**Kick-off: cantilever travelling positioner for a hanging welding robot**

An integrator of robotic welding cells needs a machine that carries a six-axis welding arm, hanging, over large steel frames. A column travels along a floor track and holds the arm out to one side, where cranes bring the work. The arm can also be raised and lowered. We build 60 a year.

**Motion and load**
- Payload 500 kg, arm included.
- Travel 500 mm/s over at least 3.6 m; lift 150 mm/s over at least 850 mm.
- Arm's mounting face: 2.15 m above the floor or lower at the bottom, 2.6 m or higher at the top.
- Arm's axis at least 2.2 m from the track's centre line.
- Positions repeat within ±0.2 mm.
- Travel guides last 800 km at full payload.

**It also carries**
- A 100 kg welder on four M12 feet, 804 x 394 mm.
- A 250 kg wire drum, 500 to 520 mm across. The wire conduit may not bend tighter than 150 mm radius.

**Arm's base**
- Flat, four M16 screws on a 200 mm square, 60 mm central opening, two 12 mm pins 200 mm apart on a line 40 mm off centre.

**Site**
- Everything, moving parts included, stays within 6.6 m along the track, 4.5 m across and 5.2 m high.
- Fenced cell, concrete floor that may fall 8 mm over the track's length, 2 t crane.
- Welding spatter and grinding dust.
- 400 V three-phase, 6 kW for the two axes. The drives sit in the arm's cabinet.

**Safety and service**
- Both axes hold when power fails.
- The lift motor can be changed with the arm hanging.

**Our shop**
We are a steel fabricator with a machine shop. Our gantry mill cuts at most 2 m in one clamping.

# The design

**What the overhang does**

1. **Load cases.** I estimate 3,500 kg for the machine, of which 2,200 kg travels. Payload, welder and drum bring the moving mass to 3,050 kg.
   - Moment about the track's middle: 9.81 x (650 kg boom x 1.21 m + 930 kg lift unit and payload x 2.51 m) = 30.6 kN m.
   - Without welder and drum, 30.6 kN m / 39.2 kN puts the centre of mass 0.78 m out. The floor plates end at 0.64 m, so the track must be anchored.
   - Stopping from 500 mm/s in 60 mm takes 0.5² / 0.12 = 2.1 m/s². The overhanging mass then twists the column with about 6.5 kN m.

2. **Lift at the tip, not at the column.** The boom could climb the column with the arm fixed to its end. That lifts 1,150 kg (11.3 kN) and sends 20 kN m through sliding guides. A ram on the boom's side lifts only 730 kg (7.2 kN). The price is a ram that stands up above the boom.

**Keeping a 2.5 m arm from swaying**

3. **Closed boxes for column and boom.** Under 6.5 kN m an open HE 500 B column would let the arm swing by more than 10 mm. A 720 x 540 mm box of 10 mm plate twists 0.09 mrad, or 0.23 mm at the arm. The boom is 350 x 550 mm, also 10 mm. Beyond the column's face, 500 kg bends it 4,905 x 2,147³ / (3 x 210,000 x 7.6e8) = 0.10 mm. A 300 x 400 mm boom would bend 0.24 mm.

4. **Ram.** It is a 260 mm square tube with 8 mm walls. At the bottom its flange is 1,131 mm below the lower guide blocks. Braking 500 kg gives 1 kN which, taken at the flange, bends that free length by 0.03 mm.

5. **Bolted joints between the boxes.** Column and boom meet at 25 mm flanges with 16 M20 screws. The moment puts 30.6 / 0.824 = 37 kN on the outer four. A round and a diamond pin locate each joint as the crane lowers it.

**Carrying the moment into the floor**

6. **Guides.** Two size 45 profile rails stand 910 mm apart, with three long blocks each, close beside the column's foot. The boom-side rail takes 30.6 / 0.91 + 15 = 49 kN down and the other is pulled up by 19 kN. At 600 mm spacing the first figure would be 66 kN.

7. **Track beams.** The feet stand outside the beams, so each pushes up 70 mm from the beam's face. A bought tube would be simpler, but it can't be stiffened inside. I bend an open channel of 8 mm plate, weld a 16 mm diaphragm behind each of the 12 foot ribs, and then close it with a strip. Cross members carry the moment on.

**Moving three tonnes along, and 730 kg up**

8. **Travel drive.** A 40 mm ball screw with 40 mm lead needs 750 rpm, but over 4.5 m it whirls at about 320. I use a module 3 rack with a 48-tooth pinion.
   - Need: 3,050 x 2.1 = 6.4 kN to stop within the limit distance.
   - Motor and reducer: 3 kW servo and 40:1 planetary give 10.8 x 40 x 0.94 / 0.072 = 5.6 kN continuously at full speed. The peak is limited to 1,100 N m, or 15.3 kN.
   - Motor speed: 2,650 rpm of 3,000.
   - The reducer's plate slides in slots, and two push screws set the mesh.

9. **Lift drive.** The same servo drives a 40:1 worm reducer and a 20-tooth pinion.
   - Need: 7.2 kN, or 215 N m at the pinion.
   - Available: 14.3 x 40 x 0.45 / 0.03 = 8.6 kN, with the worm's poor efficiency at starting. The worm reducer is rated at 600 N m.
   - An in-line planetary would waste less, but with its motor it is 310 mm long. The worm reducer is 140 mm wide and stands the motor upright.
   - A 6208 bearing carries the shaft beside the pinion. The drive's peak is limited to 420 N m for its sake.
   - Two size 35 rails on the ram run in four blocks, in rows 480 mm apart.

10. **Holding the ram.** The worm doesn't lock itself. The motor's spring-applied brake holds 20 N m, and the ram asks 215 / 40 = 5.4. Before the motor comes off, a 16 mm plunger pins the ram through a bar with holes every 50 mm.

11. **End stops.** The travel buffers take 680 J a pair, against 0.5 x 3,050 x 0.5² = 381 J plus the rotor's share. Limit sensors switch 60 mm before the travel buffers and 20 mm before the lift's.

**Ten leads, one wire conduit, and spatter**

12. **Leads.** A 140 x 55 mm closed chain with 175 mm bend radius holds ten leads in two tiers: seven for the machine, three for the welder. Leads for arm and lift go up inside column and boom. A second chain takes the arm's lead, an earth lead, welding current, gas and conduit to the ram.

13. **Dirt.** Sheet covers lie over both travel rails. Both racks and the ram's rails lie open. All blocks have wipers, and a pump oils ten blocks and two felt gears.

**Making 60 a year**

- Sixty sets don't pay for casting patterns, so the structure is S235 plate, bar and hollow section, cut, bent and welded.
- Flanges, pads and rail seats are welded on 5 mm too thick and milled after stress relief. Beside each rail and rack the cutter leaves a shoulder to locate it.
- The track seats are three lengths, 1,835, 1,680 and 1,835 mm, each within one clamping.
- Carriage plate, drive plate, base plate and saddle are laser-cut, ground to 24 mm and machined.
- Bars are sawn and drilled; covers are laser-cut and mostly bent.
- Pinions are 16MnCr5, hobbed, case-hardened and ground. Small round parts are turned from C45.
- Bought: rails, blocks, racks, servos, reducers, bearing, chains, buffers, sensors, plunger, pump, connectors and fasteners.

**Assembly and service**

1. Anchor the floor plates, set the track on its studs and level it.
2. Fit rails, blocks, racks and deck, then the carriage plate.
3. Lower the travel drive into mesh and adjust it.
4. Crane on the column, then the boom.
5. Build saddle, lift drive and ram on the bench and hang them on the boom's base plate as one unit. It comes off the same way, from the front, for a new block or pinion.
6. Add chains, covers and shelves; set the limits and prove the brakes under load.

**Check against the brief**

- Payload 500 kg: drives and brake met. I take it as hanging on the ram's axis; the moment of an outstretched arm on the lift guides is to be calculated from the arm's data, then tested.
- Speeds 500 and 150 mm/s: met, at 2,650 and 1,910 motor rpm.
- Travel 3.6 m: met, 4.01 m between working limits. Lift 850 mm: met, 940 mm.
- Mounting face: met, 1.95 to 2.89 m.
- Arm's axis 2.2 m out: met, 2.51 m.
- Repeatability ±0.2 mm: to be tested.
- Guide life 800 km: to be tested; I estimate 1,100 km. The ram hangs 103 mm ahead of the foremost blocks: their own load and life have to be worked out, with a factor for shocks.
- Space: met, less than 6.0 x 4.0 m, and 4.71 m high with the ram at the top.
- Floor fall 8 mm: met, the feet adjust 1 mm down and 10 mm up.
- Crane 2 t: met, the heaviest lift is the bare track frame at about 1 t.
- Welder's feet: met, 804 x 394 mm. Arm's base: met, four M16 on a 200 mm square, 60 mm opening, 12 mm pin holes 200 mm apart and 40 mm off centre. Drum: met, the hoops are 530 mm inside, and 250 kg puts 2,453 x 310 / (2 x 10 x 125² / 6) = 15 MPa on the shelf's two ribs. Conduit: met from column to ram, 150 mm at the tightest; its ends to drum and arm aren't in the model yet.
- Supply: 400 V met. 6 kW isn't shown: two 3 kW servos give that at their shafts, and losses come on top. The drives need a common power limit.
- Spatter and dust: to be tested. The ram's rails and both racks have no cover. They need one, still to be designed.
- Holding without power: met for the travel, by its motor's brake: 20 x 40 x 0.94 / 0.072 = 10.4 kN, against 44 N if the track fell 8 mm. Missed for the lift: its one brake holds the ram only through motor and worm, and that isn't enough with people inside the fence.
- Motor change with the arm hanging: met, by the plunger: its hardened pin bends at 7,160 x 11.5 / 402 = 205 MPa, and even S235 yields only at 235.
- 60 a year: no piece needs a mould or a pattern, but the shop's hours are not costed.
- 2 m clamping: met for each face, the longest being 1,835 mm. Track, column and boom have faces more than 2 m apart: I must still settle how to align their further clampings.

**Weak spots**

- The lift has one brake. Its buffers stop a ram at working speed, not one in free fall, so the fence matters. I can't accept this one for release: people go inside the fence to teach and service the arm, so the ram must first get a second brake that holds it without motor or worm. The model doesn't have this second brake yet. Its place, its torque and what trips it have to be worked out. On the pinion shaft it must hold more than the ram's 215 N m but stay under the 420 N m set for the 6208, and the shaft, which ends inside the worm reducer, must grow to carry it. Clamps on the ram's rails would bypass the pinion too, but the usual ones need compressed air, which the brief doesn't offer. Either way a sensor must watch the ram itself, because the motor's encoder doesn't notice a broken worm.
- The far rail, its screws and the anchors work in tension. The anchors' pull must be checked against the buyer's concrete before release.
- I estimate 160 MPa in the beam's wall at a foot carrying 32 kN. S235 allows that once, but 800 km brings some 200,000 passes. Fatigue at the welds needs a sum before release, and the first track a strain gauge.

design.py (build123d, millimetres) builds the pieces and their assembly, and ends with product, the parts list, where each made piece names the folder of its shop programs. Its other words: bodies: what moves as one, the first standing still; joins: how the copies of a body hold; joints: a tree, each at 0 in the pose drawn; holds_by: the pair that keeps a setting, or hand, or load; stops: copies that meet at the end of a range; couples: gears, screws, belts and cables; cables: drawn only; order: each copy with the way it comes from, and how far; show: about six seconds of the product at work; stands: false if it is held, hung or bolted down; mounted: what a wall, door or bench holds; carries: the load of its use; yearly: how many are made in a year; spec: the ratings, loads, sizes and flows of such a product; drives: what moves each axis; tools: tool points with their payload; unit: two parts of one bought reducer or screw. Part 1 of 4:

FILE: design.py
"""Cantilever travelling positioner: a floor track, a column with a boom, and a lifting ram for a hanging welding arm.

x runs along the boom, y along the track from its near end."""
import math
from functools import cache

from build123d import *


# ---- Stock and standard sizes
GRIND = 0.5  # taken off each ground face
PLATE_STOCK = 25
PLATE = PLATE_STOCK - 2 * GRIND  # mounting plates, ground on both faces
# Flanges, pads and seats are welded on thicker by WELD_STOCK, which is milled off the straightened and stress-relieved
# weldment. Beside each rail and rack the cutter leaves a strip of it standing, as a datum shoulder
FLANGE, SEAT, WELD_STOCK = 25, 20, 5
BLOCK_STEP, BLOCK_FLOAT = 3, 1  # guide blocks sit in a recess: one row against its flank, the other free of it
EDGE_STOCK = 2  # on a laser-cut edge that is milled
FIT_UP = 1.5  # room for a diaphragm between the bent flanges of column or boom, which its fillet welds close
PITCH = {4: 0.7, 5: 0.8, 6: 1, 8: 1.25, 10: 1.5, 12: 1.75, 16: 2, 18: 1, 20: 2.5, 24: 2}  # M18 and M24 are fine threads
CLEAR = {4: 4.5, 5: 5.5, 6: 6.6, 8: 9, 10: 11, 12: 13.5, 16: 17.5, 20: 22}
COUNTERBORE = {4: (8, 4.5), 5: (10, 5), 8: (15, 9), 10: (18, 11), 12: (20, 13)}  # for ISO 4762 heads
DOWEL, DRIVE_DOWEL_L = 10, 40  # ISO 2338 m6 in H7
DOWEL_DEPTH = DRIVE_DOWEL_L - PLATE + 1
# Each crane-lifted joint has one round and one diamond pin with a tapered nose, in through holes: the head's diameter
# and length, the shank's diameter and length, and the lead-in of the hole that takes the head
FLANGE_PIN, PLATE_PIN = (20, 22, 16, 20, 2), (12, 16, 10, 16, 1)
LEAD_IN = 1
# Reducer wall and bearing block each have a dowel and a diamond pin. They are driven through the saddle from behind,
# and lie shut in between the base plate and the floors of their holes
DRIVE_PIN = (DOWEL, 18, DOWEL, 24, 0)

# Profile guides after ISO 12090, sizes 45 and 35, with flanged blocks
GUIDE_45 = dict(rail=(45, 38), pitch=105, screw=12, sunk=17, block=(120, 171, 60), flange=15, bolts=(100, 80), bolt=12)
GUIDE_35 = dict(rail=(34, 29), pitch=80, screw=8, sunk=12, block=(100, 112, 48), flange=13, bolts=(82, 62), bolt=10)
NIPPLE_L, NIPPLE_DOWN = 10, 8

# Racks and pinions, module 3, 20 degrees
MODULE, PRESSURE, BACKLASH, HOB_TIP = 3, 20, 0.15, 0.6
TOOTH = math.pi * MODULE
RACK, RACK_HOLE, RACK_PITCH = 29, 9, 13.5 * TOOTH
RACK_LINE = RACK - MODULE
RACK_PIN = (8, 45)  # ISO 8752 spring pins, which pin each length and need no reamed hole
FELT_TEETH, FELT_W, FELT_STUD = 18, 22, 12

# Servo with a 130 flange, on each reducer's open motor flange
MOTOR_W, MOTOR_L, MOTOR_FLANGE, MOTOR_PILOT, MOTOR_PCD = 130, 215, 14, 110, 145
MOTOR_SHAFT, MOTOR_SHAFT_L, MOTOR_KEY = 28, 50, 8
MOTOR_PLUGS, PLUG_OUT = (120, 195), 105  # power and encoder: heights, and reach from the axis
SLEEVE_DOWN = 11  # from the motor flange to the reducer's input sleeve
MOTOR_WATTS, MOTOR_RATED, MOTOR_PEAK, RATIO = 3000, 14.3, 43, 40

# ---- Track
TRACK_L, BAY, BAYS = 5400, 900, 6
FLOOR_PLATE, ANCHOR_D, ANCHOR_PITCH = (105, 270, 16), 18, 230
FOOT_PLATE, FOOT_RIB = (220, 136, 15), (115, 80, 16)
FOOT_Y, FOOT_X, FLOOR_X = 385, 400, 590
STUD, STUD_X, STUD_PITCH, STUD_L, JACK_NUT, FOOT_WASHER = 16, 570, 82, 90, 8, (17, 30, 3)  # levels from 1 down to 10 up
# Each beam is a bent channel, closed on its inner side by a strip, with a diaphragm behind every foot rib
BEAM_W, BEAM_H, BEAM_WALL, BEAM_R, TRACK_HALF = 120, 180, 8, 20, 500
BEAM_TAB, TAB_PLAY, BEAM_VENT = 80, 0.4, 6
BEAM_IN = TRACK_HALF - BEAM_W
FOOT_Z = FLOOR_PLATE[2] + JACK_NUT + 1
BEAM_Z = FOOT_Z + FOOT_PLATE[2]
BEAM_TOP = BEAM_Z + BEAM_H
MEMBER_W, MEMBER_H, MEMBER_WALL, MEMBER_R, MEMBER_VENT = 80, 160, 6, 12, 6
RAIL_SEAT_W, RACK_SEAT_W, SEAT_CLAMPS = 115, 170, 4
# A seat is three lengths, butt welded, and the frame is moved along the gantry's table to mill each
SEAT_JOINT = 1860
SEAT_TOP = BEAM_TOP + SEAT
RAIL_X, RAIL_L, LONG_RAIL_L = 455, 2205, 3045  # one of each on a side, turned about so that the joints are staggered
RAIL_Y = (TRACK_L - RAIL_L - LONG_RAIL_L) / 2
STRINGER_W, STRINGER_T, STRINGER_X = 50, 12, (-340, -25, 290)
DECK_T, DECK_X, DECK_L, DECK_SCREWS = 3, (-379, 328), 1800, (25, 450, 900, 1350, 1775)  # joints between the lengths
DECK_Z = BEAM_TOP + STRINGER_T
COVER_T, COVER_R, COVER_TOP, COVER_SKIRT, COVER_IN, COVER_OUT, COVER_BEVEL = 2, 3, 357, 232, 422, 545, 25
COVER_GAP, COVER_TOP_X, COVER_SIDE_Z = 1, (455, 487), (262, 288)  # joints between the lengths
POST_T, POST_IN, POST_VENT = 25, 423, 8
BRACKET_T, BRACKET_W, BRACKET_IN, BRACKET_STEP, BRACKET_PITCH = 5, 50, 440, 245, 28
END_T, END_Z = 3, 42
END_POST_SCREWS, END_LOW_SCREWS = [(520, 265), (520, 310)], [(-300, 110), (300, 110)]
TRAVEL_BUFFER, LIFT_BUFFER = (63, 63, 12, 20), (50, 55, 10, 15)  # diameter, length, and thread and length of the stud
TRAVEL_CAM, TRAVEL_GAP, ROUND_SENSOR, SENSOR_NUT = (16, 110, 32), 4, (18, 55), 4  # the sensor's thread sets the gap
TRAVEL_LAP, LIFT_LAP = 60, 20  # how far ahead of the buffer a cam reaches its sensor's middle
SENSOR, SENSOR_PITCH = (26, 40, 12), 26

# ---- Cable chains, and the travel chain's trough
CHAIN_W, CHAIN_H, CHAIN_R, CHAIN_LINK, CHAIN_SIDE, CHAIN_LID = 140, 55, 175, 62, 14, 6
CHAIN_OUT = CHAIN_R + CHAIN_H / 2
CHAIN_BOLTS, CHAIN_NOTCH, CHAIN_SLOT = (15, 50), 12, 14  # an end link's screws, the notch in its lids, and the gap behind them
CHAIN_SHELF, CHAIN_TIER = 3, 11.5  # a shelf parts the travel chain: the machine's leads lie outside it, the welder's inside
CHAIN_X, CHAIN_Y, CHAIN_FLOOR, CHAIN_FIXED, CHAIN_MOVING = -645, 130, 98, 2200, 170
CHAIN_Z = CHAIN_FLOOR + CHAIN_OUT
TROUGH_W, TROUGH_H, TROUGH_T, TROUGH_Y, TROUGH_L, TROUGH_PITCH = 190, 92, 3, 110, 2700, 162
TROUGH_ARM, TROUGH_ARM_Y = (50, 6), range(200, TROUGH_L, 770)
TROUGH_ARM_L = TROUGH_W / 2 - CHAIN_X - TRACK_HALF
SOCKET, SOCKET_Y, SOCKET_X, SOCKET_PITCH = (52, 120, 54), 2700, (-58, 0, 58), 140
SUPPLY, SUPPLY_HOLE, SUPPLY_PITCH, SUPPLY_PORT = (130, 44, 28), (96, 32), 114, 30  # the welder's two connectors
SUPPLY_INLET_AT, SUPPLY_OUTLET_AT = (2490, 58), (110, 68)  # in the trough's outer wall, and in the neck of the welder's shelf

# ---- Carriage
CARRIAGE_W, CARRIAGE_Y = 1040, (118, 1240)  # the plate stays clear of the end covers through the buffers' stroke
CARRIAGE_Z = SEAT_TOP + GUIDE_45["block"][2] - BLOCK_STEP
CARRIAGE_TOP = CARRIAGE_Z + PLATE
BLOCK_Y, RECESS_Y, RECESS_R = (530, 830, 1130), 440, 6
STRIKER, STRIKER_PITCH, STRIKER_Z, NOTCH = (106, 60, 12), 80, 15, (52, 20)  # meets a buffer with its whole face
STOP_Y = POST_T + TRAVEL_BUFFER[1] + STRIKER[2]
TRAVEL = (STOP_Y - NOTCH[0] - CARRIAGE_Y[0], TRACK_L - STOP_Y + NOTCH[1] - CARRIAGE_Y[1])
DRIVE_X, DRIVE_Y, DRIVE_PLATE, DRIVE_HOLE = 262, 262, (246, 280), 196
SLOT_X, SLOT_Y, SLOT_L, SLOT_WASHER = (-86, -29, 29, 86), 123, 22, (10.5, 20, 2)
REDUCER_D, REDUCER_H, REDUCER_PILOT, REDUCER_PCD, REDUCER_BOLTS, REDUCER_TOP = 222, 45, 184, 204, 12, 95
PINION_TEETH, PINION_FACE, PINION_H, PINION_HUB, PINION_BORE = 48, 30, 60, 120, 25
PINION_PILOT, PINION_PILOT_H, PILOT_FILLET, PINION_PCD, PINION_BOLTS = 50, 6, 0.8, 92, 8
PINION_Z = SEAT_TOP + 3.5
PINION_R = MODULE * PINION_TEETH / 2
RACK_TEETH = 5 * 108
RACK_BACK, RACK_Y = DRIVE_X + PINION_R + RACK_LINE, DRIVE_Y - 18 * TOOTH
FELT_R = MODULE * FELT_TEETH / 2
FELT_X, FELT_Y = DRIVE_X + PINION_R - FELT_R, DRIVE_Y + 21 * TOOTH
FELT_HOLE, FELT_HOLDER, FELT_HOLDER_AT, FELT_HOLDER_BOLTS = 70, (108, 42, 12), -35, (-65, 28, 22)  # from the felt's axis
ADJUSTER, ADJUSTER_X, ADJUSTER_BOLTS, PUSH_PITCH, PUSH_L = (20, 100, 20), 118, 30, 76, 45
SENSORS_AT = [(400, 425), (374, 480)]  # each has a lane of its own
LINE_HOLE, LINE_HOLE_X, LINE_Y = 40, (-300, 190), 425
MANIFOLD, MANIFOLD_X, MANIFOLD_Y, MANIFOLD_PITCH, OUTLETS = (72, 50, 22), (-95, 10), 175, 58, (-18, -6, 6, 18)
INLET_Y, PORT_Z = 12, 8
CLIP, CLIP_T, CLIP_FOOT, CLIP_AT = (23, 10, 11), 1.5, 7.5, [(-95, 300), (10, 300), (-200, LINE_Y), (110, LINE_Y)]
CABLE_CLIP, CABLE_CLIP_X, CABLE_CLIP_Y = (35, 12, 15), (-120, 60), 481
BOX, BOX_Z, BOX_PITCH = (150, 50, 24), -85, 136  # under the welder's shelf
ARM_T, ARM_Y, ARM_X, ARM_TIP, ARM_TOP, ARM_FOOT, ARM_LIP = 6, 162, (-276, -150), -470, 566, 44, 56
CHAIN_PLATE_T = 10
ARM_BOLTS, ARM_TAB = [(-258, 130), (-213, 130), (-168, 130), (-235.5, 143), (-190.5, 143)], [(-425, 198), (-400, 198)]
PUMP, PUMP_X, PUMP_Z, PUMP_BOLTS = (104, 88, 265), -203, 400, [(-35, 120), (35, 120)]

# ---- Column
COLUMN_Y, COLUMN_W, COLUMN_D, COLUMN_H, WALL, WALL_R = 865, 720, 540, 2632, 10, 12
FOOT_FLANGE, FOOT_OPENING = (786, 724), 420  # leaves the guide blocks' screws free
FOOT_BOLTS = [(x, y) for x in (-360, -120, 120, 360) for y in (-317, 317)]
FOOT_DOWELS = [(-240, 317), (240, 317)]
HEAD_FLANGE, CABLE_WAY = (920, 700), 220
HEAD_BOLTS = [(x, y) for x in (-412, -137, 137, 412) for y in (-305, -220, 220, 305)]
HEAD_DOWELS = [(-412, 262), (412, 262)]
COLUMN_HOLE, COLUMN_HOLE_AT = 170, (-183, 255)
COUPLING_HOLE, COUPLING_PITCH, COUPLING_IN = 60, 70, 12  # a connector's hole, its screws, and its depth behind the flange
TORCH_INLET_AT = (130, 900)  # over the welder
COLUMN_DIAPHRAGMS, DIAPHRAGM_CLIP = (650, 1350, 2050), 30
STRIP, STRIP_PITCH, STRIP_SCREWS = (92, 2), 70, (110, 410, 790, 1280, 1720, 2150, 2520)
RIB_T, KNEE_H, KNEE_X, KNEE_Y = 20, 455, 265, 180
HEAD_Z = CARRIAGE_TOP + COLUMN_H

# ---- Shelves for the welder and the wire drum
SHELF_T, SHELF_Z, SHELF_NECK, SHELF_R = 8, 617, 420, 45
WELDER_SHELF, DRUM_SHELF = (925, 115, 710), (570, 103, 590)  # width, where it widens, and reach
WELDER_HOLES = [(x, y) for x in (-402, 402) for y in (156, 550)]
BACK_PLATE, BACK_BOLTS = (440, 160, 12), [(x, z) for x in (-140, -60, 60, 140) for z in (-45, -125)]
SHELF_RIB, SHELF_RIB_X = (510, 125, 10), 190
HOOP_D, HOOP_BAR, HOOP_GAP, HOOP_AT, UPRIGHT_W = 530, (30, 4), 130, 310, 25  # for a 250 kg wire drum, 500 to 520 across

# ---- Boom
BOOM_X, BOOM_W, BOOM_H = (-450, 2875), 350, 550
BOOM_Z = HEAD_Z + FLANGE
BOOM_FACE = COLUMN_Y - BOOM_W / 2
BOOM_RIB_X, BOOM_RIB_H = (-315, 0, 315), 495
BOOM_DIAPHRAGMS, BOOM_WAY = (-355, 355, 1300, 2200), 200
CAP_D, CAP_T, CAP_PCD, TIP_HOLE, TIP_HOLE_X, VENT_D, VENT_PITCH = 275, 3, 248, 165, 2752, 18, 365  # the cap's screws
MOTOR_HOLE, MOTOR_HOLE_AT = 60, (2085, 440)
TIE_BAR, TIE_BAR_X = (6, 260, 25), 15  # the leads in the column hang from it, and are tied through the cap's opening
GROMMET_WALL, GROMMET_LIP = 4, (2.5, 2)

# ---- Saddle. Places on it are (x, z) from the point behind the ram's axis
RAM_X, SADDLE_Z, SADDLE_H = 2507, BOOM_Z + 316, 616
PAD, PAD_X, PAD_Z = (100, 500), (-317, 248), -41
BASE_X, SADDLE_X = (-367, 298), (-317, 248)
BASE_Y = BOOM_FACE - SEAT
SADDLE_Y = BASE_Y - PLATE
SADDLE_FACE = SADDLE_Y - PLATE
BASE_BOLTS = [(x, PAD_Z + 110 * k) for x in (-345, 274) for k in range(-2, 3)]
BASE_DOWELS = [(274, PAD_Z - 165), (274, PAD_Z + 165)]
SADDLE_BOLTS = [(x, 138 * k) for x in (-257, 218) for k in range(-2, 3)]
SADDLE_DOWELS = [(218, -207), (218, 207)]
LIFT_RAIL_X, LIFT_BLOCK_Z = 95, 240
FEED_HOLE, FEED_HOLES, LIFT_MANIFOLD_AT = 30, [(-180, -110), (125, -95)], (-215, -200)  # for oil and for the sensors
STOP_BLOCK, STOP_BOLTS = (70, 90, 55), [(x, z) for x in (-22, 22) for z in (-28, 28)]
# For service, a plunger on the saddle pins the ram by a row of holes
LOCK_BLOCK, LOCK_AT, LOCK_OUT, LOCK_BOLTS = (30, 90, 145), (-165, 235), 118, (-30, 0, 30)
LOCK_THREAD, LOCK_PIN, LOCK_STROKE = 24, 16, 18
LOCK_BAR, LOCK_HOLE, LOCK_PITCH, LOCK_HOLES = (40, 15), 20, 50, 20  # the holes' play takes up where the bar is welded on
SENSOR_BRACKET, SENSOR_BRACKET_AT, LIFT_SENSOR_OUT = (42, 44, 160, 4), (154, -150), (100, 135)
SENSOR_SLOT = 11.5  # sets the gap of 2 to the cams, by 3 each way
SENSOR_BRACKET_BOLTS = [(SENSOR_BRACKET_AT[0] + 28, SENSOR_BRACKET_AT[1] + z) for z in (-11, 11)]

# ---- Lift drive, about the pinion shaft
SHAFT_Z, SHAFT_OUT = 94, 128  # above the saddle's middle, and out from its face
WALL_X, WALL_DEPTH, WALL_Z, WALL_EYE = -311, 262, (-170, 190), (-92, -138)
WALL_BOLTS, WALL_DOWELS = (-145, -45, 65, 165), (-95, 115)
# Wall and bearing block have bore and foot milled in one set-up, and their dowel holes reamed from that bore; one jig reams the saddle's four
WORM_CENTRES, WORM_W, WORM_PILOT, WORM_PCD, WORM_BORE, WORM_TOP = 90, 140, 110, 130, 35, 190
WORM_FLANGE = (138, 164, 16)
LIFT_TEETH, LIFT_FACE, KEY, KEY_DEPTH = 20, 32, (10, 8, 80), 5  # DIN 6885 key
LIFT_R = MODULE * LIFT_TEETH / 2
BEARING, BEARING_FLOAT, COLLAR = (40, 80, 18), 0.5, (48, 9)  # 6208, whose outer ring floats: the reducer locates the shaft
BLOCK_X, BLOCK_T, BLOCK_LIP, BLOCK_Z, FELT_SLOT = -214, PLATE, 3, (-150, 64), 12.2
BLOCK_BOLTS, BLOCK_DOWELS, BLOCK_CLAMPS = (-128, -43, 42), (0, -85), [(78, 30), (70, -110)]
BEARING_CAP, BEARING_CAP_PCD, BEARING_CAP_THREAD = (112, 8), 96, 14
SLEEVE_BORE, WASHER, END_THREAD = 36, (48, 6), 28
BEARING_X = BLOCK_X + BLOCK_T - BLOCK_LIP - BEARING_FLOAT - BEARING[2]
LIFT_PINION_X = BEARING_X + BEARING[2] + COLLAR[1]
HUB_X = (WALL_X - WORM_W, WALL_X + PLATE)  # ends of the reducer's hollow shaft
SHAFT_X = HUB_X[0] + 3
KEY_X = WALL_X - WORM_W / 2
LIFT_FELT_Z = -10 * TOOTH

# ---- Ram. Heights on it are from the top of its flange
RAM_W, RAM_WALL, RAM_R, RAM_L = 260, 8, 16, 1680
RAM_OUT = GUIDE_35["block"][2] - BLOCK_STEP + SEAT
RAM_BACK = SADDLE_FACE - RAM_OUT
RAM_Y, RAM_Z = RAM_BACK - RAM_W / 2, SADDLE_Z - 406
RAM_FLANGE, RAM_FLANGE_Y, ARM_PATTERN, ARM_WAY = (286, 390), 35, 200, 60
ARM_PIN, ARM_PINS = 12, [(-100, 40), (100, 40)]  # the arm's base fits one way only
ARM_SOCKET_AT, TORCH_OUTLET_AT = (-60, 215), (-60, 75)  # in the inboard wall, the torch's level with the side hole
CONDUIT_R = 150  # the welding wire's conduit bends no tighter, so that the wire takes no set
RAM_LID, EYE_PITCH, RAM_HOLE, RAM_HOLE_Z = (280, 12), 150, 85, 75
EYE, EYE_THREAD, EYE_PAD = 16, 27, (50, 220, 16)  # DIN 580, 700 kg each
LIFT_SEAT_W, LIFT_RACK_SEAT_W, LIFT_RAIL_Z = 50, 40, 40  # the cutter runs out between seat and flange
LIFT_RAIL_L = RAM_L - LIFT_RAIL_Z
LIFT_RACK_TEETH = 170
LIFT_RACK_Z = SADDLE_Z + SHAFT_Z - 48 * TOOTH - RAM_Z
LIFT_RACK_BACK = SADDLE_FACE - SHAFT_OUT - LIFT_R - RACK_LINE - RAM_Y
LIFT = (-940, 60)  # stroke
LUG, LUG_GUSSET, LUG_PAD, LUG_LAND, LIFT_CAM = (70, 40, 25), (34, 70, 12), (120, 12), 10, (20, 60, 10)
STRAP, STRAP_X, STRAP_Z = (278, 90, 10), 43, (242, 934, 1626)
STRAP_BOLTS = [(x, z) for x in (58, 105) for z in (-27, 27)]
GUARD_X, GUARD_D, GUARD_T = (155, 321), 62, 3
LIFT_CHAIN_X, LIFT_CHAIN_Z, LIFT_CHAIN_FIXED = sum(GUARD_X) / 2, 1592, 640
GUARD_BOLTS = [(LIFT_CHAIN_X + x, z) for x in (-37, 37) for z in (-24, 24)]
GUARD_SPARE_Z = 995
LIFT_CHAIN_END = STRAP_Z[0] - sum(CHAIN_BOLTS) / 2
LIFT_CHAIN_MOVING, CHAIN_FOOT = LIFT_CHAIN_Z - LIFT_CHAIN_END, 3.5  # the end link's feet keep the run off the guard's screws
LIFT_CHAIN_Y = -RAM_W / 2 + GUARD_T + CHAIN_FOOT + CHAIN_OUT

# ---- Stand for the lift chain. Heights on it are from the top of the saddle
STAND_T, STAND_X, STAND_Z, STAND_DEPTH, STAND_LIP = 8, (93, 325), (-62, 121), 168, 55
STAND_BOLTS = [(x, SADDLE_H / 2 - 30) for x in (125, 180, 265)]
STAND_POST, STAND_POST_Y = (6, 35, 220), 122
GUIDE_T, GUIDE_D, GUIDE_Y, GUIDE_Z, GUIDE_X = 3, 75, 155, (200, 712), (156, 320)
HANGER_H, HANGER_LAP = 70, 20

# ---- Earth studs, M8, on masked spots of the rail seat's edge, the trough, the carriage and the ram's flange
TRACK_EARTH, TROUGH_EARTH, CARRIAGE_EARTHS, RAM_EARTH = 2620, (2770, 75), [(-408, 700), (-408, 1000)], (100, 205)
EARTH_LUG, EARTH_BARREL, EARTH_WASHER = (28, 15, 2), 8, (8.4, 15, 0.8)

ON_BASE, DOWN = (Align.CENTER, Align.CENTER, Align.MIN), (Align.CENTER, Align.CENTER, Align.MAX)
X, Y, Z = Vector(1, 0, 0), Vector(0, 1, 0), Vector(0, 0, 1)


# ---- Sketches and features that many pieces share
def at(point=(0, 0, 0), way=Z, across=None):
    """A place whose z points along way and whose x points along across."""
    return Location(Plane(origin=point, z_dir=way, x_dir=across or (Y if abs(way.X) > 0.9 else X)))


def on(place, spots, height=0):
    return [place * Pos(u, v, height) for u, v in spots]


def flat(spots, height=0):
    return on(Location(), spots, height)


def under(spots):
    return [at((u, v, 0), -Z) for u, v in spots]


def grid(w, h):
    return [(u * w / 2, v * h / 2) for u in (-1, 1) for v in (-1, 1)]


def ring(d, count, start=0):
    return [(d / 2 * math.cos(a), d / 2 * math.sin(a)) for a in (math.radians(start + 360 * k / count) for k in range(count))]


def shifted(spots, du, dv):
    return [(u + du, v + dv) for u, v in spots]


def outline(corners):
    """A polygon; a third number at a corner is its radius."""
    with BuildSketch() as sketch:
        Polygon(*[c[:2] for c in corners], align=None)
        for u, v, radius in (c for c in corners if len(c) > 2 and c[2]):
            fillet(sketch.vertices().sort_by_distance((u, v, 0))[0], radius)
    return sketch.sketch


def panel(u0, u1, v0, v1, radius=0):
    return outline([(u0, v0, radius), (u1, v0, radius), (u1, v1, radius), (u0, v1, radius)])


def centred(w, h, radius=0):
    return panel(-w / 2, w / 2, -h / 2, h / 2, radius)


def inset(line, by):
    """The open polyline moved to its left."""
    points = [Vector(*p) for p in line]
    left = [Z.cross((b - a).normalized()) for a, b in zip(points, points[1:])]
    return [tuple(p + (m + n) * (by / (1 + m.dot(n))))[:2] for p, m, n in zip(points, left[:1] + left, left + left[-1:])]


def folded(line, t, radius):
    """Section of a bent sheet: the metal lies left of the line, and every bend has this inside radius."""
    points = [Vector(*p) for p in line]
    turns_left = [(b - a).cross(c - b).Z > 0 for a, b, c in zip(points, points[1:], points[2:])]
    near = [0, *(radius + t * left for left in turns_left), 0]
    far = [0, *(radius + t * (not left) for left in turns_left), 0]
    return outline([(*p, r) for p, r in zip(line, near)] + [(*p, r) for p, r in zip(inset(line, t), far)][::-1])


def prism(sketch, length, place=Location(), mode=Mode.ADD):
    extrude(place * sketch, amount=length, dir=Plane(place).z_dir, mode=mode)


def turned(profile, place=Location(), mode=Mode.ADD):
    """Revolves (radius, height) corners about the z of place."""
    revolve(place * Location(Plane.XZ) * outline(profile), Axis(place.position, Plane(place).z_dir), mode=mode)


def boss(places, d, height):
    with Locations(*places):
        Cylinder(d / 2, height, align=ON_BASE)


def bore(places, d, depth):
    with Locations(*places):
        Cylinder(d / 2, depth, align=DOWN, mode=Mode.SUBTRACT)


def counterbore(places, screw, depth):
    bore(places, CLEAR[screw], depth)
    bore(places, *COUNTERBORE[screw])


def blind(places, d, depth, pilot, run_out):
    """A tapped or reamed hole, with the deeper pilot and its drill point."""
    bore(places, d, depth)
    bore(places, pilot, depth + run_out)
    with Locations(*[p * Pos(0, 0, -depth - run_out) for p in places]):
        Cone(0, pilot / 2, pilot / 2 / math.tan(math.radians(59)), align=DOWN, mode=Mode.SUBTRACT)


def tap(places, screw, depth):
    blind(places, screw, depth, round(screw - PITCH[screw] + 0.01, 1), 3 * PITCH[screw])


def ream(places, d, depth):
    blind(places, d, depth, d - 0.2, 0.5)


def lead_in(places, d, size=LEAD_IN):
    with Locations(*places):
        Cone(d / 2, d / 2 + size, size, align=DOWN, mode=Mode.SUBTRACT)


def pin_hole(places, d, size, depth):
    """A reamed through hole, with a lead-in for the pin that finds it."""
    bore(places, d, depth)
    lead_in(places, d, size)


def coupling_hole(place, t):
    bore([place], COUPLING_HOLE, t)
    bore(on(place, COUPLING_SCREWS), 6, t)


def supply_hole(place, t):
    prism(centred(*SUPPLY_HOLE, 4), t, place * Pos(0, 0, -t), Mode.SUBTRACT)
    bore(on(place, SUPPLY_SCREWS), CLEAR[5], t)


def hollow_section(w, h, wall, radius, length):
    with BuildPart() as tube:
        prism(centred(w, h, radius), length)
        prism(centred(w - 2 * wall, h - 2 * wall, radius - wall), length, mode=Mode.SUBTRACT)
    return tube.part


def bar(w, h, length):
    with BuildPart() as piece:
        Box(w, h, length, align=ON_BASE)
    return piece.part


@cache
def gear(teeth):
    """Involute teeth, the first on +x, with the root fillet that the hob's rounded tip leaves."""
    r, pressure, step = MODULE * teeth / 2, math.radians(PRESSURE), 2 * math.pi / teeth
    base, sunk = r * math.cos(pressure), 1.25 * MODULE - HOB_TIP
    land = TOOTH / 4 + BACKLASH / 2 - sunk * math.tan(pressure) - HOB_TIP / math.cos(pressure)
    involute = lambda radius: math.tan(a := math.acos(base / radius)) - a
    polar = lambda radius, a: (radius * math.cos(a), radius * math.sin(a))
    root = []  # (radius, angle from the tooth's middle), as for the flank
    for slope in map(math.radians, (0, 20, 40, 55, 63, 90 - PRESSURE)):
        u, v = sunk * math.tan(slope) + HOB_TIP * math.sin(slope), r - sunk - HOB_TIP * math.cos(slope)
        root.append((math.hypot(u, v), step / 2 - (land - sunk * math.tan(slope)) / r - math.atan2(u, v)))
    radii = [root[-1][0] + (r + MODULE - root[-1][0]) * k / 5 for k in range(1, 6)]
    flank = root[-1:] + [(radius, (TOOTH / 2 - BACKLASH) / (2 * r) + involute(r) - involute(radius)) for radius in radii]
    with BuildSketch() as sketch:
        with BuildLine():
            for a in (k * step for k in range(teeth)):
                for side, curve in ((-1, root), (-1, flank), (1, root), (1, flank)):
                    Spline(*[polar(radius, a + side * angle) for radius, angle in curve])
                for middle, (radius, half) in ((a, flank[-1]), (a + step / 2, (root[0][0], step / 2 - root[0][1]))):
                    ThreePointArc(*[polar(radius, middle + side * half) for side in (-1, 0, 1)])
        make_face()
    return sketch.sketch


# ---- Hole patterns that two pieces share
def rail_holes(guide, length):
    count = math.ceil(length / guide["pitch"])
    return [length / 2 + guide["pitch"] * (k - (count - 1) / 2) for k in range(count)]


def rack_holes(teeth):
    return [RACK_PITCH * (k + 0.5) for k in range(round(teeth * TOOTH / RACK_PITCH - 0.2))]


FEET_Y = [FOOT_Y + BAY * k for k in range(BAYS)]
JOINTS_Y = [BAY * k for k in range(1, BAYS)]
SEAT_ENDS = (POST_T, SEAT_JOINT, TRACK_L - SEAT_JOINT, TRACK_L - POST_T)
RAIL_SCREW_Y = [RAIL_Y + y for y in rail_holes(GUIDE_45, RAIL_L + LONG_RAIL_L)]
RACK_SCREWS = [(RACK_BACK - RACK_HOLE, RACK_Y + y) for y in rack_holes(RACK_TEETH)]
RACK_PIN_Y, LIFT_RACK_PIN_Y = [RACK_PITCH * k for k in range(4, len(RACK_SCREWS), 8)], [RACK_PITCH * k for k in (1, 11)]
RACK_PINS = [(RACK_BACK - RACK_HOLE, RACK_Y + y) for y in RACK_PIN_Y]
COUPLING_SCREWS, SUPPLY_SCREWS = grid(COUPLING_PITCH, COUPLING_PITCH), [(side * SUPPLY_PITCH / 2, 0) for side in (-1, 1)]
SUPPLY_INLET, SUPPLY_OUTLET = at((-TROUGH_W / 2, *SUPPLY_INLET_AT), -X), Pos(*SUPPLY_OUTLET_AT, SHELF_T)
TORCH_INLET = at((-COLUMN_W / 2, *TORCH_INLET_AT), -X)
ARM_SOCKET, TORCH_OUTLET = (at((-RAM_W / 2, *spot), -X) for spot in (ARM_SOCKET_AT, TORCH_OUTLET_AT))
FELT_HOLDER_HOLES = shifted(grid(*FELT_HOLDER_BOLTS[1:]), FELT_HOLDER_BOLTS[0], 0)
LOCK_SCREWS = [(LOCK_AT[0], LOCK_AT[1] + z) for z in LOCK_BOLTS]
EYES = [(0, side * EYE_PITCH / 2) for side in (-1, 1)]
BRACKET_SCREW_Y = [y + side * BRACKET_PITCH / 2 for y in JOINTS_Y for side in (-1, 1)]
DECK_SCREW_Y = [start + y for start in range(0, TRACK_L, DECK_L) for y in DECK_SCREWS]
END_SCREWS = [(side * x, z) for x, z in END_POST_SCREWS for side in (-1, 1)] + END_LOW_SCREWS
TROUGH_SCREWS = [(side * TROUGH_PITCH / 2, y + TROUGH_ARM[0] / 2) for y in TROUGH_ARM_Y for side in (-1, 1)]
SOCKET_SCREWS = [(x, SOCKET_Y + side * SOCKET_PITCH / 2) for x in SOCKET_X for side in (-1, 1)]
BLOCKS_AT = [(side * RAIL_X, y) for side in (-1, 1) for y in BLOCK_Y]
BLOCK_SCREWS = [p for x, y in BLOCKS_AT for p in shifted(grid(*GUIDE_45["bolts"]), x, y)]
SLOTS = [(x, side * SLOT_Y) for x in SLOT_X for side in (-1, 1)]
REDUCER_SCREWS, MOTOR_SCREWS = ring(REDUCER_PCD, REDUCER_BOLTS), ring(MOTOR_PCD, 4, 45)
PINION_SCREWS, WORM_SCREWS = ring(PINION_PCD, PINION_BOLTS), ring(WORM_PCD, 8, 22.5)
ADJUSTER_SCREWS = [(ADJUSTER_X, DRIVE_Y + side * ADJUSTER_BOLTS / 2) for side in (-1, 1)]
SENSOR_HOLES = [(0, side * SENSOR_PITCH / 2) for side in (-1, 1)]
MANIFOLD_HOLES = [(side * MANIFOLD_PITCH / 2, 0) for side in (-1, 1)]
MANIFOLD_SCREWS = [p for x in MANIFOLD_X for p in shifted(MANIFOLD_HOLES, x, MANIFOLD_Y)]
CLIPS = [Pos(x, y) * Rot(0, 0, 0 if y < DRIVE_Y + 100 else 90) for x, y in CLIP_AT]
CABLE_CLIPS = [Pos(x, CABLE_CLIP_Y) * Rot(0, 0, -90) for x in CABLE_CLIP_X]
CLIP_SCREWS = [p * Pos(size[0] / 2 + CLIP_FOOT, 0) for size, places in ((CLIP, CLIPS), (CABLE_CLIP, CABLE_CLIPS)) for p in places]
STRIKERS = [at((side * RAIL_X, y - way * notch, STRIKER_Z), way * Y) for y, notch, way in zip(CARRIAGE_Y, NOTCH, (-1, 1)) for side in (-1, 1)]
STRIKER_HOLES = [(side * STRIKER_PITCH / 2, 0) for side in (-1, 1)]
BOX_SCREWS = [(side * BOX_PITCH / 2, BOX_Z) for side in (-1, 1)]
STRIP_HOLES = [(side * STRIP_PITCH / 2, z) for z in STRIP_SCREWS for side in (-1, 1)]
LIFT_BLOCKS_AT = grid(2 * LIFT_RAIL_X, 2 * LIFT_BLOCK_Z)
LIFT_BLOCK_SCREWS = [p for x, z in LIFT_BLOCKS_AT for p in shifted(grid(*GUIDE_35["bolts"]), x, z)]
WALL_SCREWS, WALL_PINS = ([(WALL_X + PLATE / 2, SHAFT_Z + z) for z in row] for row in (WALL_BOLTS, WALL_DOWELS))
BEARING_BLOCK_SCREWS, BEARING_BLOCK_PINS = ([(BLOCK_X + BLOCK_T / 2, SHAFT_Z + z) for z in row] for row in (BLOCK_BOLTS, BLOCK_DOWELS))
DRIVE_PINS = WALL_PINS + BEARING_BLOCK_PINS
CAP_SCREWS, BEARING_CAP_SCREWS = ring(CAP_PCD, 4, 45), ring(BEARING_CAP_PCD, 4, 45)
COVER_LINE = [(COVER_OUT, COVER_SKIRT), (COVER_OUT, COVER_TOP - COVER_BEVEL), (COVER_OUT - COVER_BEVEL, COVER_TOP), (COVER_IN, COVER_TOP)]
UNDER_COVER = inset(COVER_LINE, COVER_T)
SHELF_HEIGHT = SHELF_Z - CARRIAGE_TOP
SHELF_FACES = [at((-COLUMN_W / 2, 0, SHELF_HEIGHT), -X, -Y), at((0, COLUMN_D / 2, SHELF_HEIGHT), Y, -X)]


def chain_holes(end, way):
    """The four screws of a chain's end link, which lies from end toward way."""
    return [(side * (CHAIN_W - CHAIN_SIDE) / 2, end + way * back) for side in (-1, 1) for back in CHAIN_BOLTS]


TROUGH_CHAIN_SCREWS, ARM_CHAIN_SCREWS = flat(chain_holes(CHAIN_FIXED, -1), CHAIN_H / 2 - CHAIN_R), flat(chain_holes(CHAIN_MOVING, -1), CHAIN_OUT)
HANGER_CHAIN_SCREWS = [at((x, y, CHAIN_R - CHAIN_H / 2), -Z) for x, y in chain_holes(LIFT_CHAIN_FIXED, -1)]
GUARD_CHAIN_SCREWS = flat(chain_holes(LIFT_CHAIN_MOVING, -1), CHAIN_H / 2 - CHAIN_R)
STRAP_CHAIN_HOLES = shifted(chain_holes(LIFT_CHAIN_END, 1), LIFT_CHAIN_X, -STRAP_Z[0])


def cover_holes(y, below=0):
    """Two places on the top of the right-hand cover and two on its skirt."""
    return [at((x, y, COVER_TOP - below)) for x in COVER_TOP_X] + [at((COVER_OUT - below, y, z), X) for z in COVER_SIDE_Z]


def across_y(y):
    """The x-z plane at y; what is drawn on it grows toward the viewer."""
    return at((0, y, 0), -Y)


# ---- Track
def make_track_beam():
    """Open toward -x, the track's middle."""
    w, h = BEAM_W / 2, BEAM_H / 2
    with BuildPart() as beam:
        prism(folded([(-w, -h), (w, -h), (w, h), (-w, h)], BEAM_WALL, BEAM_R - BEAM_WALL), TRACK_L - 2 * POST_T)
    return beam.part


def make_beam_back():
    """Closes the channel; the diaphragms are welded to it in its slots."""
    h = BEAM_H / 2 - BEAM_WALL
    with BuildPart() as strip:
        with BuildSketch():
            add(panel(-h, h, POST_T, TRACK_L - POST_T))
            with Locations(*[(0, y) for y in FEET_Y]):
                Rectangle(BEAM_TAB + TAB_PLAY, FOOT_RIB[2] + TAB_PLAY, mode=Mode.SUBTRACT)
        extrude(amount=BEAM_WALL)
    return strip.part


def make_beam_diaphragm():
    """Takes a foot rib's moment across the beam to the cross member. Its clipped corners vent the beam."""
    w, h, t = BEAM_W / 2 - BEAM_WALL, BEAM_H / 2 - BEAM_WALL, FOOT_RIB[2]
    half = [(w, h, BEAM_R - BEAM_WALL), (BEAM_VENT - w, h), (-w, h - BEAM_VENT), (-w, BEAM_TAB / 2), (-BEAM_W / 2, BEAM_TAB / 2)]
    with BuildPart() as plate:
        prism(outline(half + [(x, -z, *rest) for x, z, *rest in half[::-1]]), t, Pos(0, 0, -t / 2))
    return plate.part


def make_cross_member():
    """The beams close both its ends; a hole in its underside vents it while it is welded and stress-relieved."""
    with BuildPart() as member:
        add(hollow_section(MEMBER_W, MEMBER_H, MEMBER_WALL, MEMBER_R, 2 * BEAM_IN))
        bore([at((0, -MEMBER_H / 2, BEAM_IN), -Y)], MEMBER_VENT, MEMBER_WALL)
    return member.part


def make_end_member():
    with BuildPart() as member:
        add(make_cross_member())
        bore([at((-MEMBER_W / 2, z - BEAM_TOP + MEMBER_H / 2, BEAM_IN + x), -X) for x, z in END_LOW_SCREWS], 5, MEMBER_WALL)
    return member.part


def on_length(k, row):
    return [y for y in row if SEAT_ENDS[k] < y < SEAT_ENDS[k + 1]]


def track_seat(k, side, width, land):
    """Length k of a seat, with its origin under the rail. The land reaches from the rail's inner flank to this far inboard."""
    edge, flank, ends = side * (TRACK_HALF - RAIL_X), -side * GUIDE_45["rail"][0] / 2, SEAT_ENDS[k:k + 2]
    with BuildPart() as seat:
        prism(panel(*sorted((edge, edge - side * width)), *ends), SEAT)
        prism(panel(*sorted((flank, -side * land)), *ends), SEAT + WELD_STOCK)
        bore(flat([(0, y) for y in on_length(k, RAIL_SCREW_Y)], SEAT), 12, SEAT)
        tap([at((edge, y, SEAT / 2), side * X) for y in on_length(k, BRACKET_SCREW_Y)], 6, 14)
    return seat.part


def make_rail_seat(k=1):
    with BuildPart() as seat:
        add(track_seat(k, -1, RAIL_SEAT_W, RAIL_SEAT_W + RAIL_X - TRACK_HALF))
        for y in on_length(k, (TRACK_EARTH, TROUGH_EARTH[0])):
            tap([at((RAIL_X - TRACK_HALF, y, SEAT / 2), -X)], 8, 17)
    return seat.part


def make_near_rail_seat():
    return make_rail_seat(0)


def make_far_rail_seat():
    return make_rail_seat(2)


def seat_clamps(k):
    """Holes in the land, clear of the beam, that hold a rack seat down while it is milled."""
    start, end = SEAT_ENDS[k:k + 2]
    return [((RACK_BACK + BEAM_IN) / 2 - RAIL_X, round(start + (n + 0.5) * (end - start) / SEAT_CLAMPS)) for n in range(SEAT_CLAMPS)]


def make_rack_seat(k=1):
    """One land lies between the master rail and the rack's back, and sets their distance."""
    with BuildPart() as seat:
        add(track_seat(k, 1, RACK_SEAT_W, RAIL_X - RACK_BACK))
        bore(flat([(x - RAIL_X, y) for x, y in RACK_SCREWS + RACK_PINS if on_length(k, [y])], SEAT), 8, SEAT)
        bore(flat(seat_clamps(k), SEAT + WELD_STOCK), CLEAR[8], SEAT + WELD_STOCK)
    return seat.part


def make_near_rack_seat():
    return make_rack_seat(0)


def make_far_rack_seat():
    return make_rack_seat(2)


def make_deck_stringer():
    with BuildPart() as stringer:
        prism(panel(-STRINGER_W / 2, STRINGER_W / 2, 0, TRACK_L), STRINGER_T)
        bore(flat([(0, y) for y in DECK_SCREW_Y], STRINGER_T), 5, STRINGER_T)
    return stringer.part


def make_deck_sheet():
    with BuildPart() as sheet:
        prism(panel(*DECK_X, COVER_GAP, DECK_L - COVER_GAP, 3), DECK_T)
        bore(flat([(x, y) for x in STRINGER_X for y in DECK_SCREWS], DECK_T), CLEAR[5], DECK_T)
    return sheet.part


def make_foot_plate():
    length, width, t = FOOT_PLATE
    with BuildPart() as plate:
        prism(outline([(0, -width / 2), (length, -width / 2, 8), (length, width / 2, 8), (0, width / 2)]), t)
        bore(flat([(STUD_X - FOOT_X, side * STUD_PITCH / 2) for side in (-1, 1)], t), CLEAR[STUD], t)
    return plate.part


def make_foot_rib():
    length, height, t = FOOT_RIB
    with BuildPart() as rib:
        prism(outline([(0, 0), (length, 0), (length, 14, 8), (12, height, 20), (0, height)]), t)
    return rib.part


def make_floor_plate():
    length, width, t = FLOOR_PLATE
    with BuildPart() as plate:
        prism(centred(length, width, 12), t)
        bore(flat([(0, side * ANCHOR_PITCH / 2) for side in (-1, 1)], t), ANCHOR_D, t)  # for M16 bonded anchors
        bore(flat([(STUD_X - FLOOR_X, side * STUD_PITCH / 2) for side in (-1, 1)], t), STUD, t)
    return plate.part


def make_stop_post():
    """Closes the end of a beam, and carries a buffer, the end of an edge cover and the end cover. Welded on after the seats are milled."""
    (out, _), knee, shoulder, (_, top) = UNDER_COVER
    beam = [(BEAM_IN, SEAT_TOP, 3), (BEAM_IN, BEAM_Z, 3), (TRACK_HALF, BEAM_Z, BEAM_R), (TRACK_HALF, SEAT_TOP, 3)]
    with BuildPart() as post:
        prism(outline(beam + [(out, SEAT_TOP, 3), (*knee, COVER_R), (*shoulder, COVER_R), (POST_IN, top, 3), (POST_IN, SEAT_TOP, 10)]), POST_T, across_y(POST_T / 2))
        bore(on(across_y(-POST_T / 2), [(RAIL_X, CARRIAGE_Z + STRIKER_Z)]), TRAVEL_BUFFER[2], POST_T)
        bore(on(across_y(-POST_T / 2), [(TRACK_HALF - BEAM_W / 2, BEAM_Z + 30)]), POST_VENT, POST_T)
        bore(on(across_y(-POST_T / 2), END_POST_SCREWS), 5, POST_T)
        tap(cover_holes(0, COVER_T), 5, 10)
    return post.part


def make_cover_bracket():
    (out, _), knee, shoulder, (_, top) = UNDER_COVER
    foot = TRACK_HALF + BRACKET_T
    line = [(foot, BEAM_TOP - 2), (foot, BRACKET_STEP), (out, BRACKET_STEP), knee, shoulder, (BRACKET_IN, top)]
    with BuildPart() as bracket:
        prism(folded(line, BRACKET_T, BRACKET_T), BRACKET_W, across_y(BRACKET_W / 2))
        bore([at((foot, side * BRACKET_PITCH / 2, BEAM_TOP + SEAT / 2), X) for side in (-1, 1)], CLEAR[6], BRACKET_T)
        bore([p for side in (-1, 1) for p in cover_holes(side * POST_T / 2, COVER_T)], 5, BRACKET_T)
    return bracket.part


def make_edge_cover():
    with BuildPart() as cover:
        prism(folded(COVER_LINE, COVER_T, COVER_R), BAY - COVER_GAP, across_y((BAY - COVER_GAP) / 2))
        bore([p for side in (-1, 1) for p in cover_holes(side * (BAY - POST_T) / 2)], CLEAR[5], COVER_T)
    return cover.part


def make_end_cover():
    half = [(TRACK_HALF + 2, END_Z, 3), (TRACK_HALF + 2, COVER_SKIRT), (*COVER_LINE[0], 3), (*COVER_LINE[1], 5), (*COVER_LINE[2], 5)]
    with BuildPart() as cover:
        prism(outline(half + [(-x, *rest) for x, *rest in half[::-1]]), END_T)
        bore(flat(END_SCREWS, END_T), CLEAR[5], END_T)
    return cover.part


def make_travel_cam():
    return bar(*TRAVEL_CAM)


def make_trough_arm():
    leg, t = TROUGH_ARM
    with BuildPart() as arm:
        prism(outline([(0, 0), (leg, 0), (leg, t), (t, t), (t, leg), (0, leg)]), TROUGH_ARM_L)
        bore([at((leg / 2, 0, -CHAIN_X - TRACK_HALF + side * TROUGH_PITCH / 2), -Y) for side in (-1, 1)], 5, t)
    return arm.part


def make_trough():
    half = TROUGH_W / 2
    with BuildPart() as trough:
        prism(folded([(-half, TROUGH_H), (-half, 0), (half, 0), (half, TROUGH_H)], TROUGH_T, TROUGH_T), TROUGH_L, across_y(TROUGH_Y + TROUGH_L))
        bore(flat(TROUGH_SCREWS + chain_holes(CHAIN_Y + CHAIN_FIXED, -1) + SOCKET_SCREWS, TROUGH_T), CLEAR[5], TROUGH_T)
        bore([at((half, *TROUGH_EARTH), X)], CLEAR[8], TROUGH_T)
        supply_hole(SUPPLY_INLET, TROUGH_T)
    return trough.part


# ---- Carriage and travel drive
def recess_flank(side):
    """How far from the middle a recess begins. The blocks on the boom's side lie against theirs."""
    return RAIL_X - GUIDE_45["block"][0] / 2 - BLOCK_FLOAT * (side < 0)


def make_carriage_plate():
    (near, far), edge, notch = CARRIAGE_Y, CARRIAGE_W / 2, RAIL_X - STRIKER[0] / 2 - 5
    half = [(notch, near, 5), (notch, near + NOTCH[0], 3), (edge, near + NOTCH[0], 10), (edge, far - NOTCH[1], 10), (notch, far - NOTCH[1], 3), (notch, far, 5)]
    with BuildPart() as plate:
        prism(outline(half + [(-x, *rest) for x, *rest in half[::-1]]), PLATE)
        for side in (-1, 1):
            flank = side * recess_flank(side)
            prism(outline([(flank, RECESS_Y, RECESS_R), (side * edge, RECESS_Y), (side * edge, far), (flank, far)][::side]), BLOCK_STEP, mode=Mode.SUBTRACT)
        bore(flat([(DRIVE_X, DRIVE_Y)], PLATE), DRIVE_HOLE, PLATE)
        bore(flat([(FELT_X, FELT_Y)], PLATE), FELT_HOLE, PLATE)
        bore(flat([(x, LINE_Y) for x in LINE_HOLE_X], PLATE), LINE_HOLE, PLATE)
        bore(flat(BLOCK_SCREWS, PLATE), CLEAR[12], PLATE)
        bore(flat(shifted(FOOT_BOLTS, 0, COLUMN_Y), PLATE), 20, PLATE)
        bore(flat(shifted(FOOT_DOWELS, 0, COLUMN_Y), PLATE), FLANGE_PIN[2], PLATE)
        bore(flat(shifted(SLOTS, DRIVE_X, DRIVE_Y), PLATE), 10, PLATE)
        bore(flat(ADJUSTER_SCREWS + ARM_BOLTS + CARRIAGE_EARTHS, PLATE), 8, PLATE)
        tap(flat(MANIFOLD_SCREWS + shifted(FELT_HOLDER_HOLES, FELT_X, FELT_Y), PLATE) + [p * Pos(0, 0, PLATE) for p in CLIP_SCREWS], 5, 12)
        tap([q for p in STRIKERS for q in on(p, STRIKER_HOLES)], 8, 16)
        bore(flat(SENSORS_AT, PLATE), ROUND_SENSOR[0], PLATE)
    return plate.part


def make_felt_holder():
    """Hangs the felt gear through the carriage plate, and lifts out with it."""
    length, width, t = FELT_HOLDER
    with BuildPart() as holder:
        prism(centred(length, width, 8), t, Pos(FELT_HOLDER_AT, 0))
        bore(flat(FELT_HOLDER_HOLES, t), CLEAR[5], t)
        bore(flat([(0, 0)], t), FELT_STUD, t)
    return holder.part

def make_striker():
    w, h, t = STRIKER
    with BuildPart() as plate:
        prism(centred(w, h, 4), t)
        bore(flat(STRIKER_HOLES, t), CLEAR[8], t)
    return plate.part


def make_drive_plate():
    """Slides on its slots to set the pinion's mesh."""
    with BuildPart() as plate:
        prism(centred(*DRIVE_PLATE, 6), PLATE)
        bore(flat([(0, 0)], PLATE), REDUCER_PILOT, PLATE)  # H7
        lead_in(flat([(0, 0)], PLATE), REDUCER_PILOT)
        bore(flat(REDUCER_SCREWS, PLATE), 8, PLATE)
        with BuildSketch():
            with Locations(*SLOTS):
                SlotOverall(SLOT_L, CLEAR[10])
        extrude(amount=PLATE, mode=Mode.SUBTRACT)
    return plate.part


def make_adjuster():
    w, length, h = ADJUSTER
    with BuildPart() as block:
        Box(w, length, h, align=ON_BASE)
        bore(flat(shifted(ADJUSTER_SCREWS, -ADJUSTER_X, -DRIVE_Y), h), CLEAR[8], h)
        bore([at((-w / 2, side * PUSH_PITCH / 2, h / 2), -X) for side in (-1, 1)], 8, w)
    return block.part


def make_travel_pinion():
    hub, pilot, top = PINION_HUB / 2, (PINION_PILOT - 0.02) / 2, PINION_H + PINION_PILOT_H
    with BuildPart() as pinion:
        prism(gear(PINION_TEETH), PINION_FACE)
        turned([(0, PINION_FACE - 1), (hub + 2, PINION_FACE - 1), (hub + 2, PINION_FACE), (hub, PINION_FACE, 1), (hub, PINION_H - LEAD_IN), (hub - LEAD_IN, PINION_H), (pilot, PINION_H, PILOT_FILLET), (pilot, top - LEAD_IN), (pilot - LEAD_IN, top), (0, top)])
        bore(flat([(0, 0)], top), PINION_BORE, top)
        counterbore([at((x, y, 0), -Z) for x, y in PINION_SCREWS], 10, PINION_H)
    return pinion.part


def make_chain_arm():
    """Leads the travel chain, and carries the oil pump on its back."""
    left, right = ARM_X
    top, back = ARM_TOP - CARRIAGE_TOP, ARM_Y + ARM_T
    shoulder = top - 3 * ARM_T
    line = [(ARM_Y - ARM_FOOT, 0), (back, 0), (back, top - ARM_T), (ARM_Y + ARM_LIP, top - ARM_T)]
    shape = [(left, 0), (right, 0), (right, shoulder), (left + 12, shoulder), (left + 12, top), (ARM_TIP, top), (ARM_TIP, top - 36), (left - 75, top - 36, 40), (left - 25, top - 100, 60), (left, 30)]
    with BuildPart() as arm:
        prism(folded(line, ARM_T, ARM_T + 2), right - ARM_TIP, at((ARM_TIP, 0, 0), X))
        prism(outline(shape), ARM_FOOT + ARM_LIP, across_y(ARM_Y + ARM_LIP), Mode.INTERSECT)
        bore(flat(ARM_BOLTS, ARM_T), CLEAR[8], ARM_T)
        bore(flat(ARM_TAB, top), 6, ARM_T)
        bore(on(across_y(ARM_Y), shifted(PUMP_BOLTS, PUMP_X, PUMP_Z - CARRIAGE_TOP)), CLEAR[6], ARM_T)
    return arm.part


def make_chain_plate():
    """Its origin lies under the chain's upper run."""
    t = CHAIN_PLATE_T
    edge, rise, reach = CHAIN_W / 2, ARM_TOP + t - (CHAIN_Z + CHAIN_R - CHAIN_H / 2), ARM_TAB[1][0] - CHAIN_X + 15
    near, far, end = ARM_Y + 12, ARM_Y + ARM_LIP + 4, CHAIN_Y + CHAIN_MOVING
    with BuildPart() as plate:
        prism(folded([(reach, rise), (edge + 14 + 0.6 * rise, rise), (edge + 14, 0), (-edge - 4, 0)], t, t + 2), far - near, across_y(far))
        prism(panel(-edge - 4, edge + 4, near, end + 6), t, Pos(0, 0, -t))
        bore(flat(chain_holes(end, -1)), 5, t)
        bore(flat(shifted(ARM_TAB, -CHAIN_X, 0), rise), CLEAR[6], t)
    return plate.part


# ---- Column. Its pieces stand about the column's axis, z from the carriage
def column_half(side):
    w, d = side * COLUMN_W / 2, side * COLUMN_D / 2
    with BuildPart() as half:
        prism(folded([(0, -d), (w, -d), (w, d), (0, d)], WALL, WALL_R), COLUMN_H - 2 * FLANGE, Pos(0, 0, FLANGE))
        bore(on(across_y(-COLUMN_D / 2), [p for p in STRIP_HOLES if p[0] * side > 0]), 5, WALL)
        bore([p for face in SHELF_FACES for p in on(face, BACK_BOLTS) if p.position.X * side > 0], 10, WALL)
    return half.part


def make_column_front():
    return column_half(1)


def make_column_rear():
    with BuildPart() as half:
        add(column_half(-1))
        bore(on(across_y(-COLUMN_D / 2), [COLUMN_HOLE_AT]), COLUMN_HOLE, WALL)
        coupling_hole(TORCH_INLET, WALL)
    return half.part


def diaphragm(w, h, hole):
    """It stands on a channel's web, with room between the flanges, which are h apart outside. Its corners are clipped to clear the bends."""
    with BuildPart() as plate:
        with BuildSketch() as sketch:
            Rectangle(w - 2 * WALL, h - 2 * WALL - FIT_UP)
            chamfer(sketch.vertices(), DIAPHRAGM_CLIP)
            Circle(hole / 2, mode=Mode.SUBTRACT)
        extrude(amount=WALL)
    return plate.part


def make_column_diaphragm():
    return diaphragm(COLUMN_W, COLUMN_D, FOOT_OPENING - 100)


def flange(size, opening, bolts, bolt_d):
    with BuildPart() as plate:
        prism(centred(*size, 15), FLANGE)
        bore(flat([(0, 0)], FLANGE), opening, FLANGE)
        bore(flat(bolts, FLANGE), bolt_d, FLANGE)
    return plate.part


def make_column_foot():
    with BuildPart() as plate:
        add(flange(FOOT_FLANGE, FOOT_OPENING, FOOT_BOLTS, CLEAR[20]))
        pin_hole(under(FOOT_DOWELS), FLANGE_PIN[0], FLANGE_PIN[4], FLANGE)
    return plate.part


def make_column_head():
    with BuildPart() as plate:
        add(flange(HEAD_FLANGE, CABLE_WAY, HEAD_BOLTS, 20))
        bore(flat(HEAD_DOWELS, FLANGE), FLANGE_PIN[2], FLANGE)
    return plate.part


def make_boom_flange():
    with BuildPart() as plate:
        add(flange(HEAD_FLANGE, CABLE_WAY, HEAD_BOLTS, CLEAR[20]))
        pin_hole(under(HEAD_DOWELS), FLANGE_PIN[0], FLANGE_PIN[4], FLANGE)
    return plate.part


def rib(foot, waist, height, eye):
    """A gusset with a waved back and a hole for a sling."""
    with BuildPart() as gusset:
        prism(outline([(0, 0), (foot, 0), (foot, 0.3 * height, 300), (waist, 0.66 * height, 300), (waist, height, 0.7 * waist), (0, height)]), RIB_T)
        bore(flat([(0.46 * foot, 78)], RIB_T), eye, RIB_T)
    return gusset.part


def make_side_knee():
    return rib((HEAD_FLANGE[1] - COLUMN_D) / 2 - 4, 36, KNEE_H, 38)


def make_front_knee():
    return rib((HEAD_FLANGE[0] - COLUMN_W) / 2 - 4, 45, KNEE_H, 45)


def make_column_strip():
    """Covers the seam of the two halves."""
    w, t = STRIP
    with BuildPart() as strip:
        prism(panel(-w / 2, w / 2, FLANGE + 12, COLUMN_H - FLANGE - 12, 3), t)
        bore(flat(STRIP_HOLES, t), CLEAR[5], t)
    return strip.part


# ---- Shelves
def make_shelf_back():
    w, h, t = BACK_PLATE
    with BuildPart() as plate:
        prism(panel(-w / 2, w / 2, -h, SHELF_T + 12, 8), t)
        bore(flat(BACK_BOLTS, t), CLEAR[10], t)
        bore(flat(BOX_SCREWS, t), 5, t)
    return plate.part


def make_shelf_rib():
    length, depth, t = SHELF_RIB
    with BuildPart() as gusset:
        prism(outline([(0, 0), (0, -depth), (0.68 * length, -depth, 400), (length, -10), (length, 0)]), t)
        bore(flat([(72, -48)], t), 45, t)
    return gusset.part


def shelf(width, neck, reach):
    half = [(SHELF_NECK / 2, 0), (SHELF_NECK / 2, neck, 20), (width / 2, neck, SHELF_R - 5), (width / 2, reach, SHELF_R)]
    with BuildPart() as plate:
        prism(outline(half + [(-x, *rest) for x, *rest in half[::-1]]), SHELF_T)
    return plate.part


def make_welder_shelf():
    with BuildPart() as plate:
        add(shelf(*WELDER_SHELF))
        bore(flat(WELDER_HOLES, SHELF_T), CLEAR[12], SHELF_T)
        supply_hole(SUPPLY_OUTLET, SHELF_T)
    return plate.part


def make_drum_shelf():
    return shelf(*DRUM_SHELF)


def make_hoop():
    """Rolled from flat bar, and butt welded."""
    with BuildPart() as hoop:
        Cylinder(HOOP_D / 2 + HOOP_BAR[1], HOOP_BAR[0], align=ON_BASE)
        Cylinder(HOOP_D / 2, HOOP_BAR[0], align=ON_BASE, mode=Mode.SUBTRACT)
    return hoop.part


def make_hoop_upright():
    return bar(HOOP_BAR[1], UPRIGHT_W, HOOP_GAP)
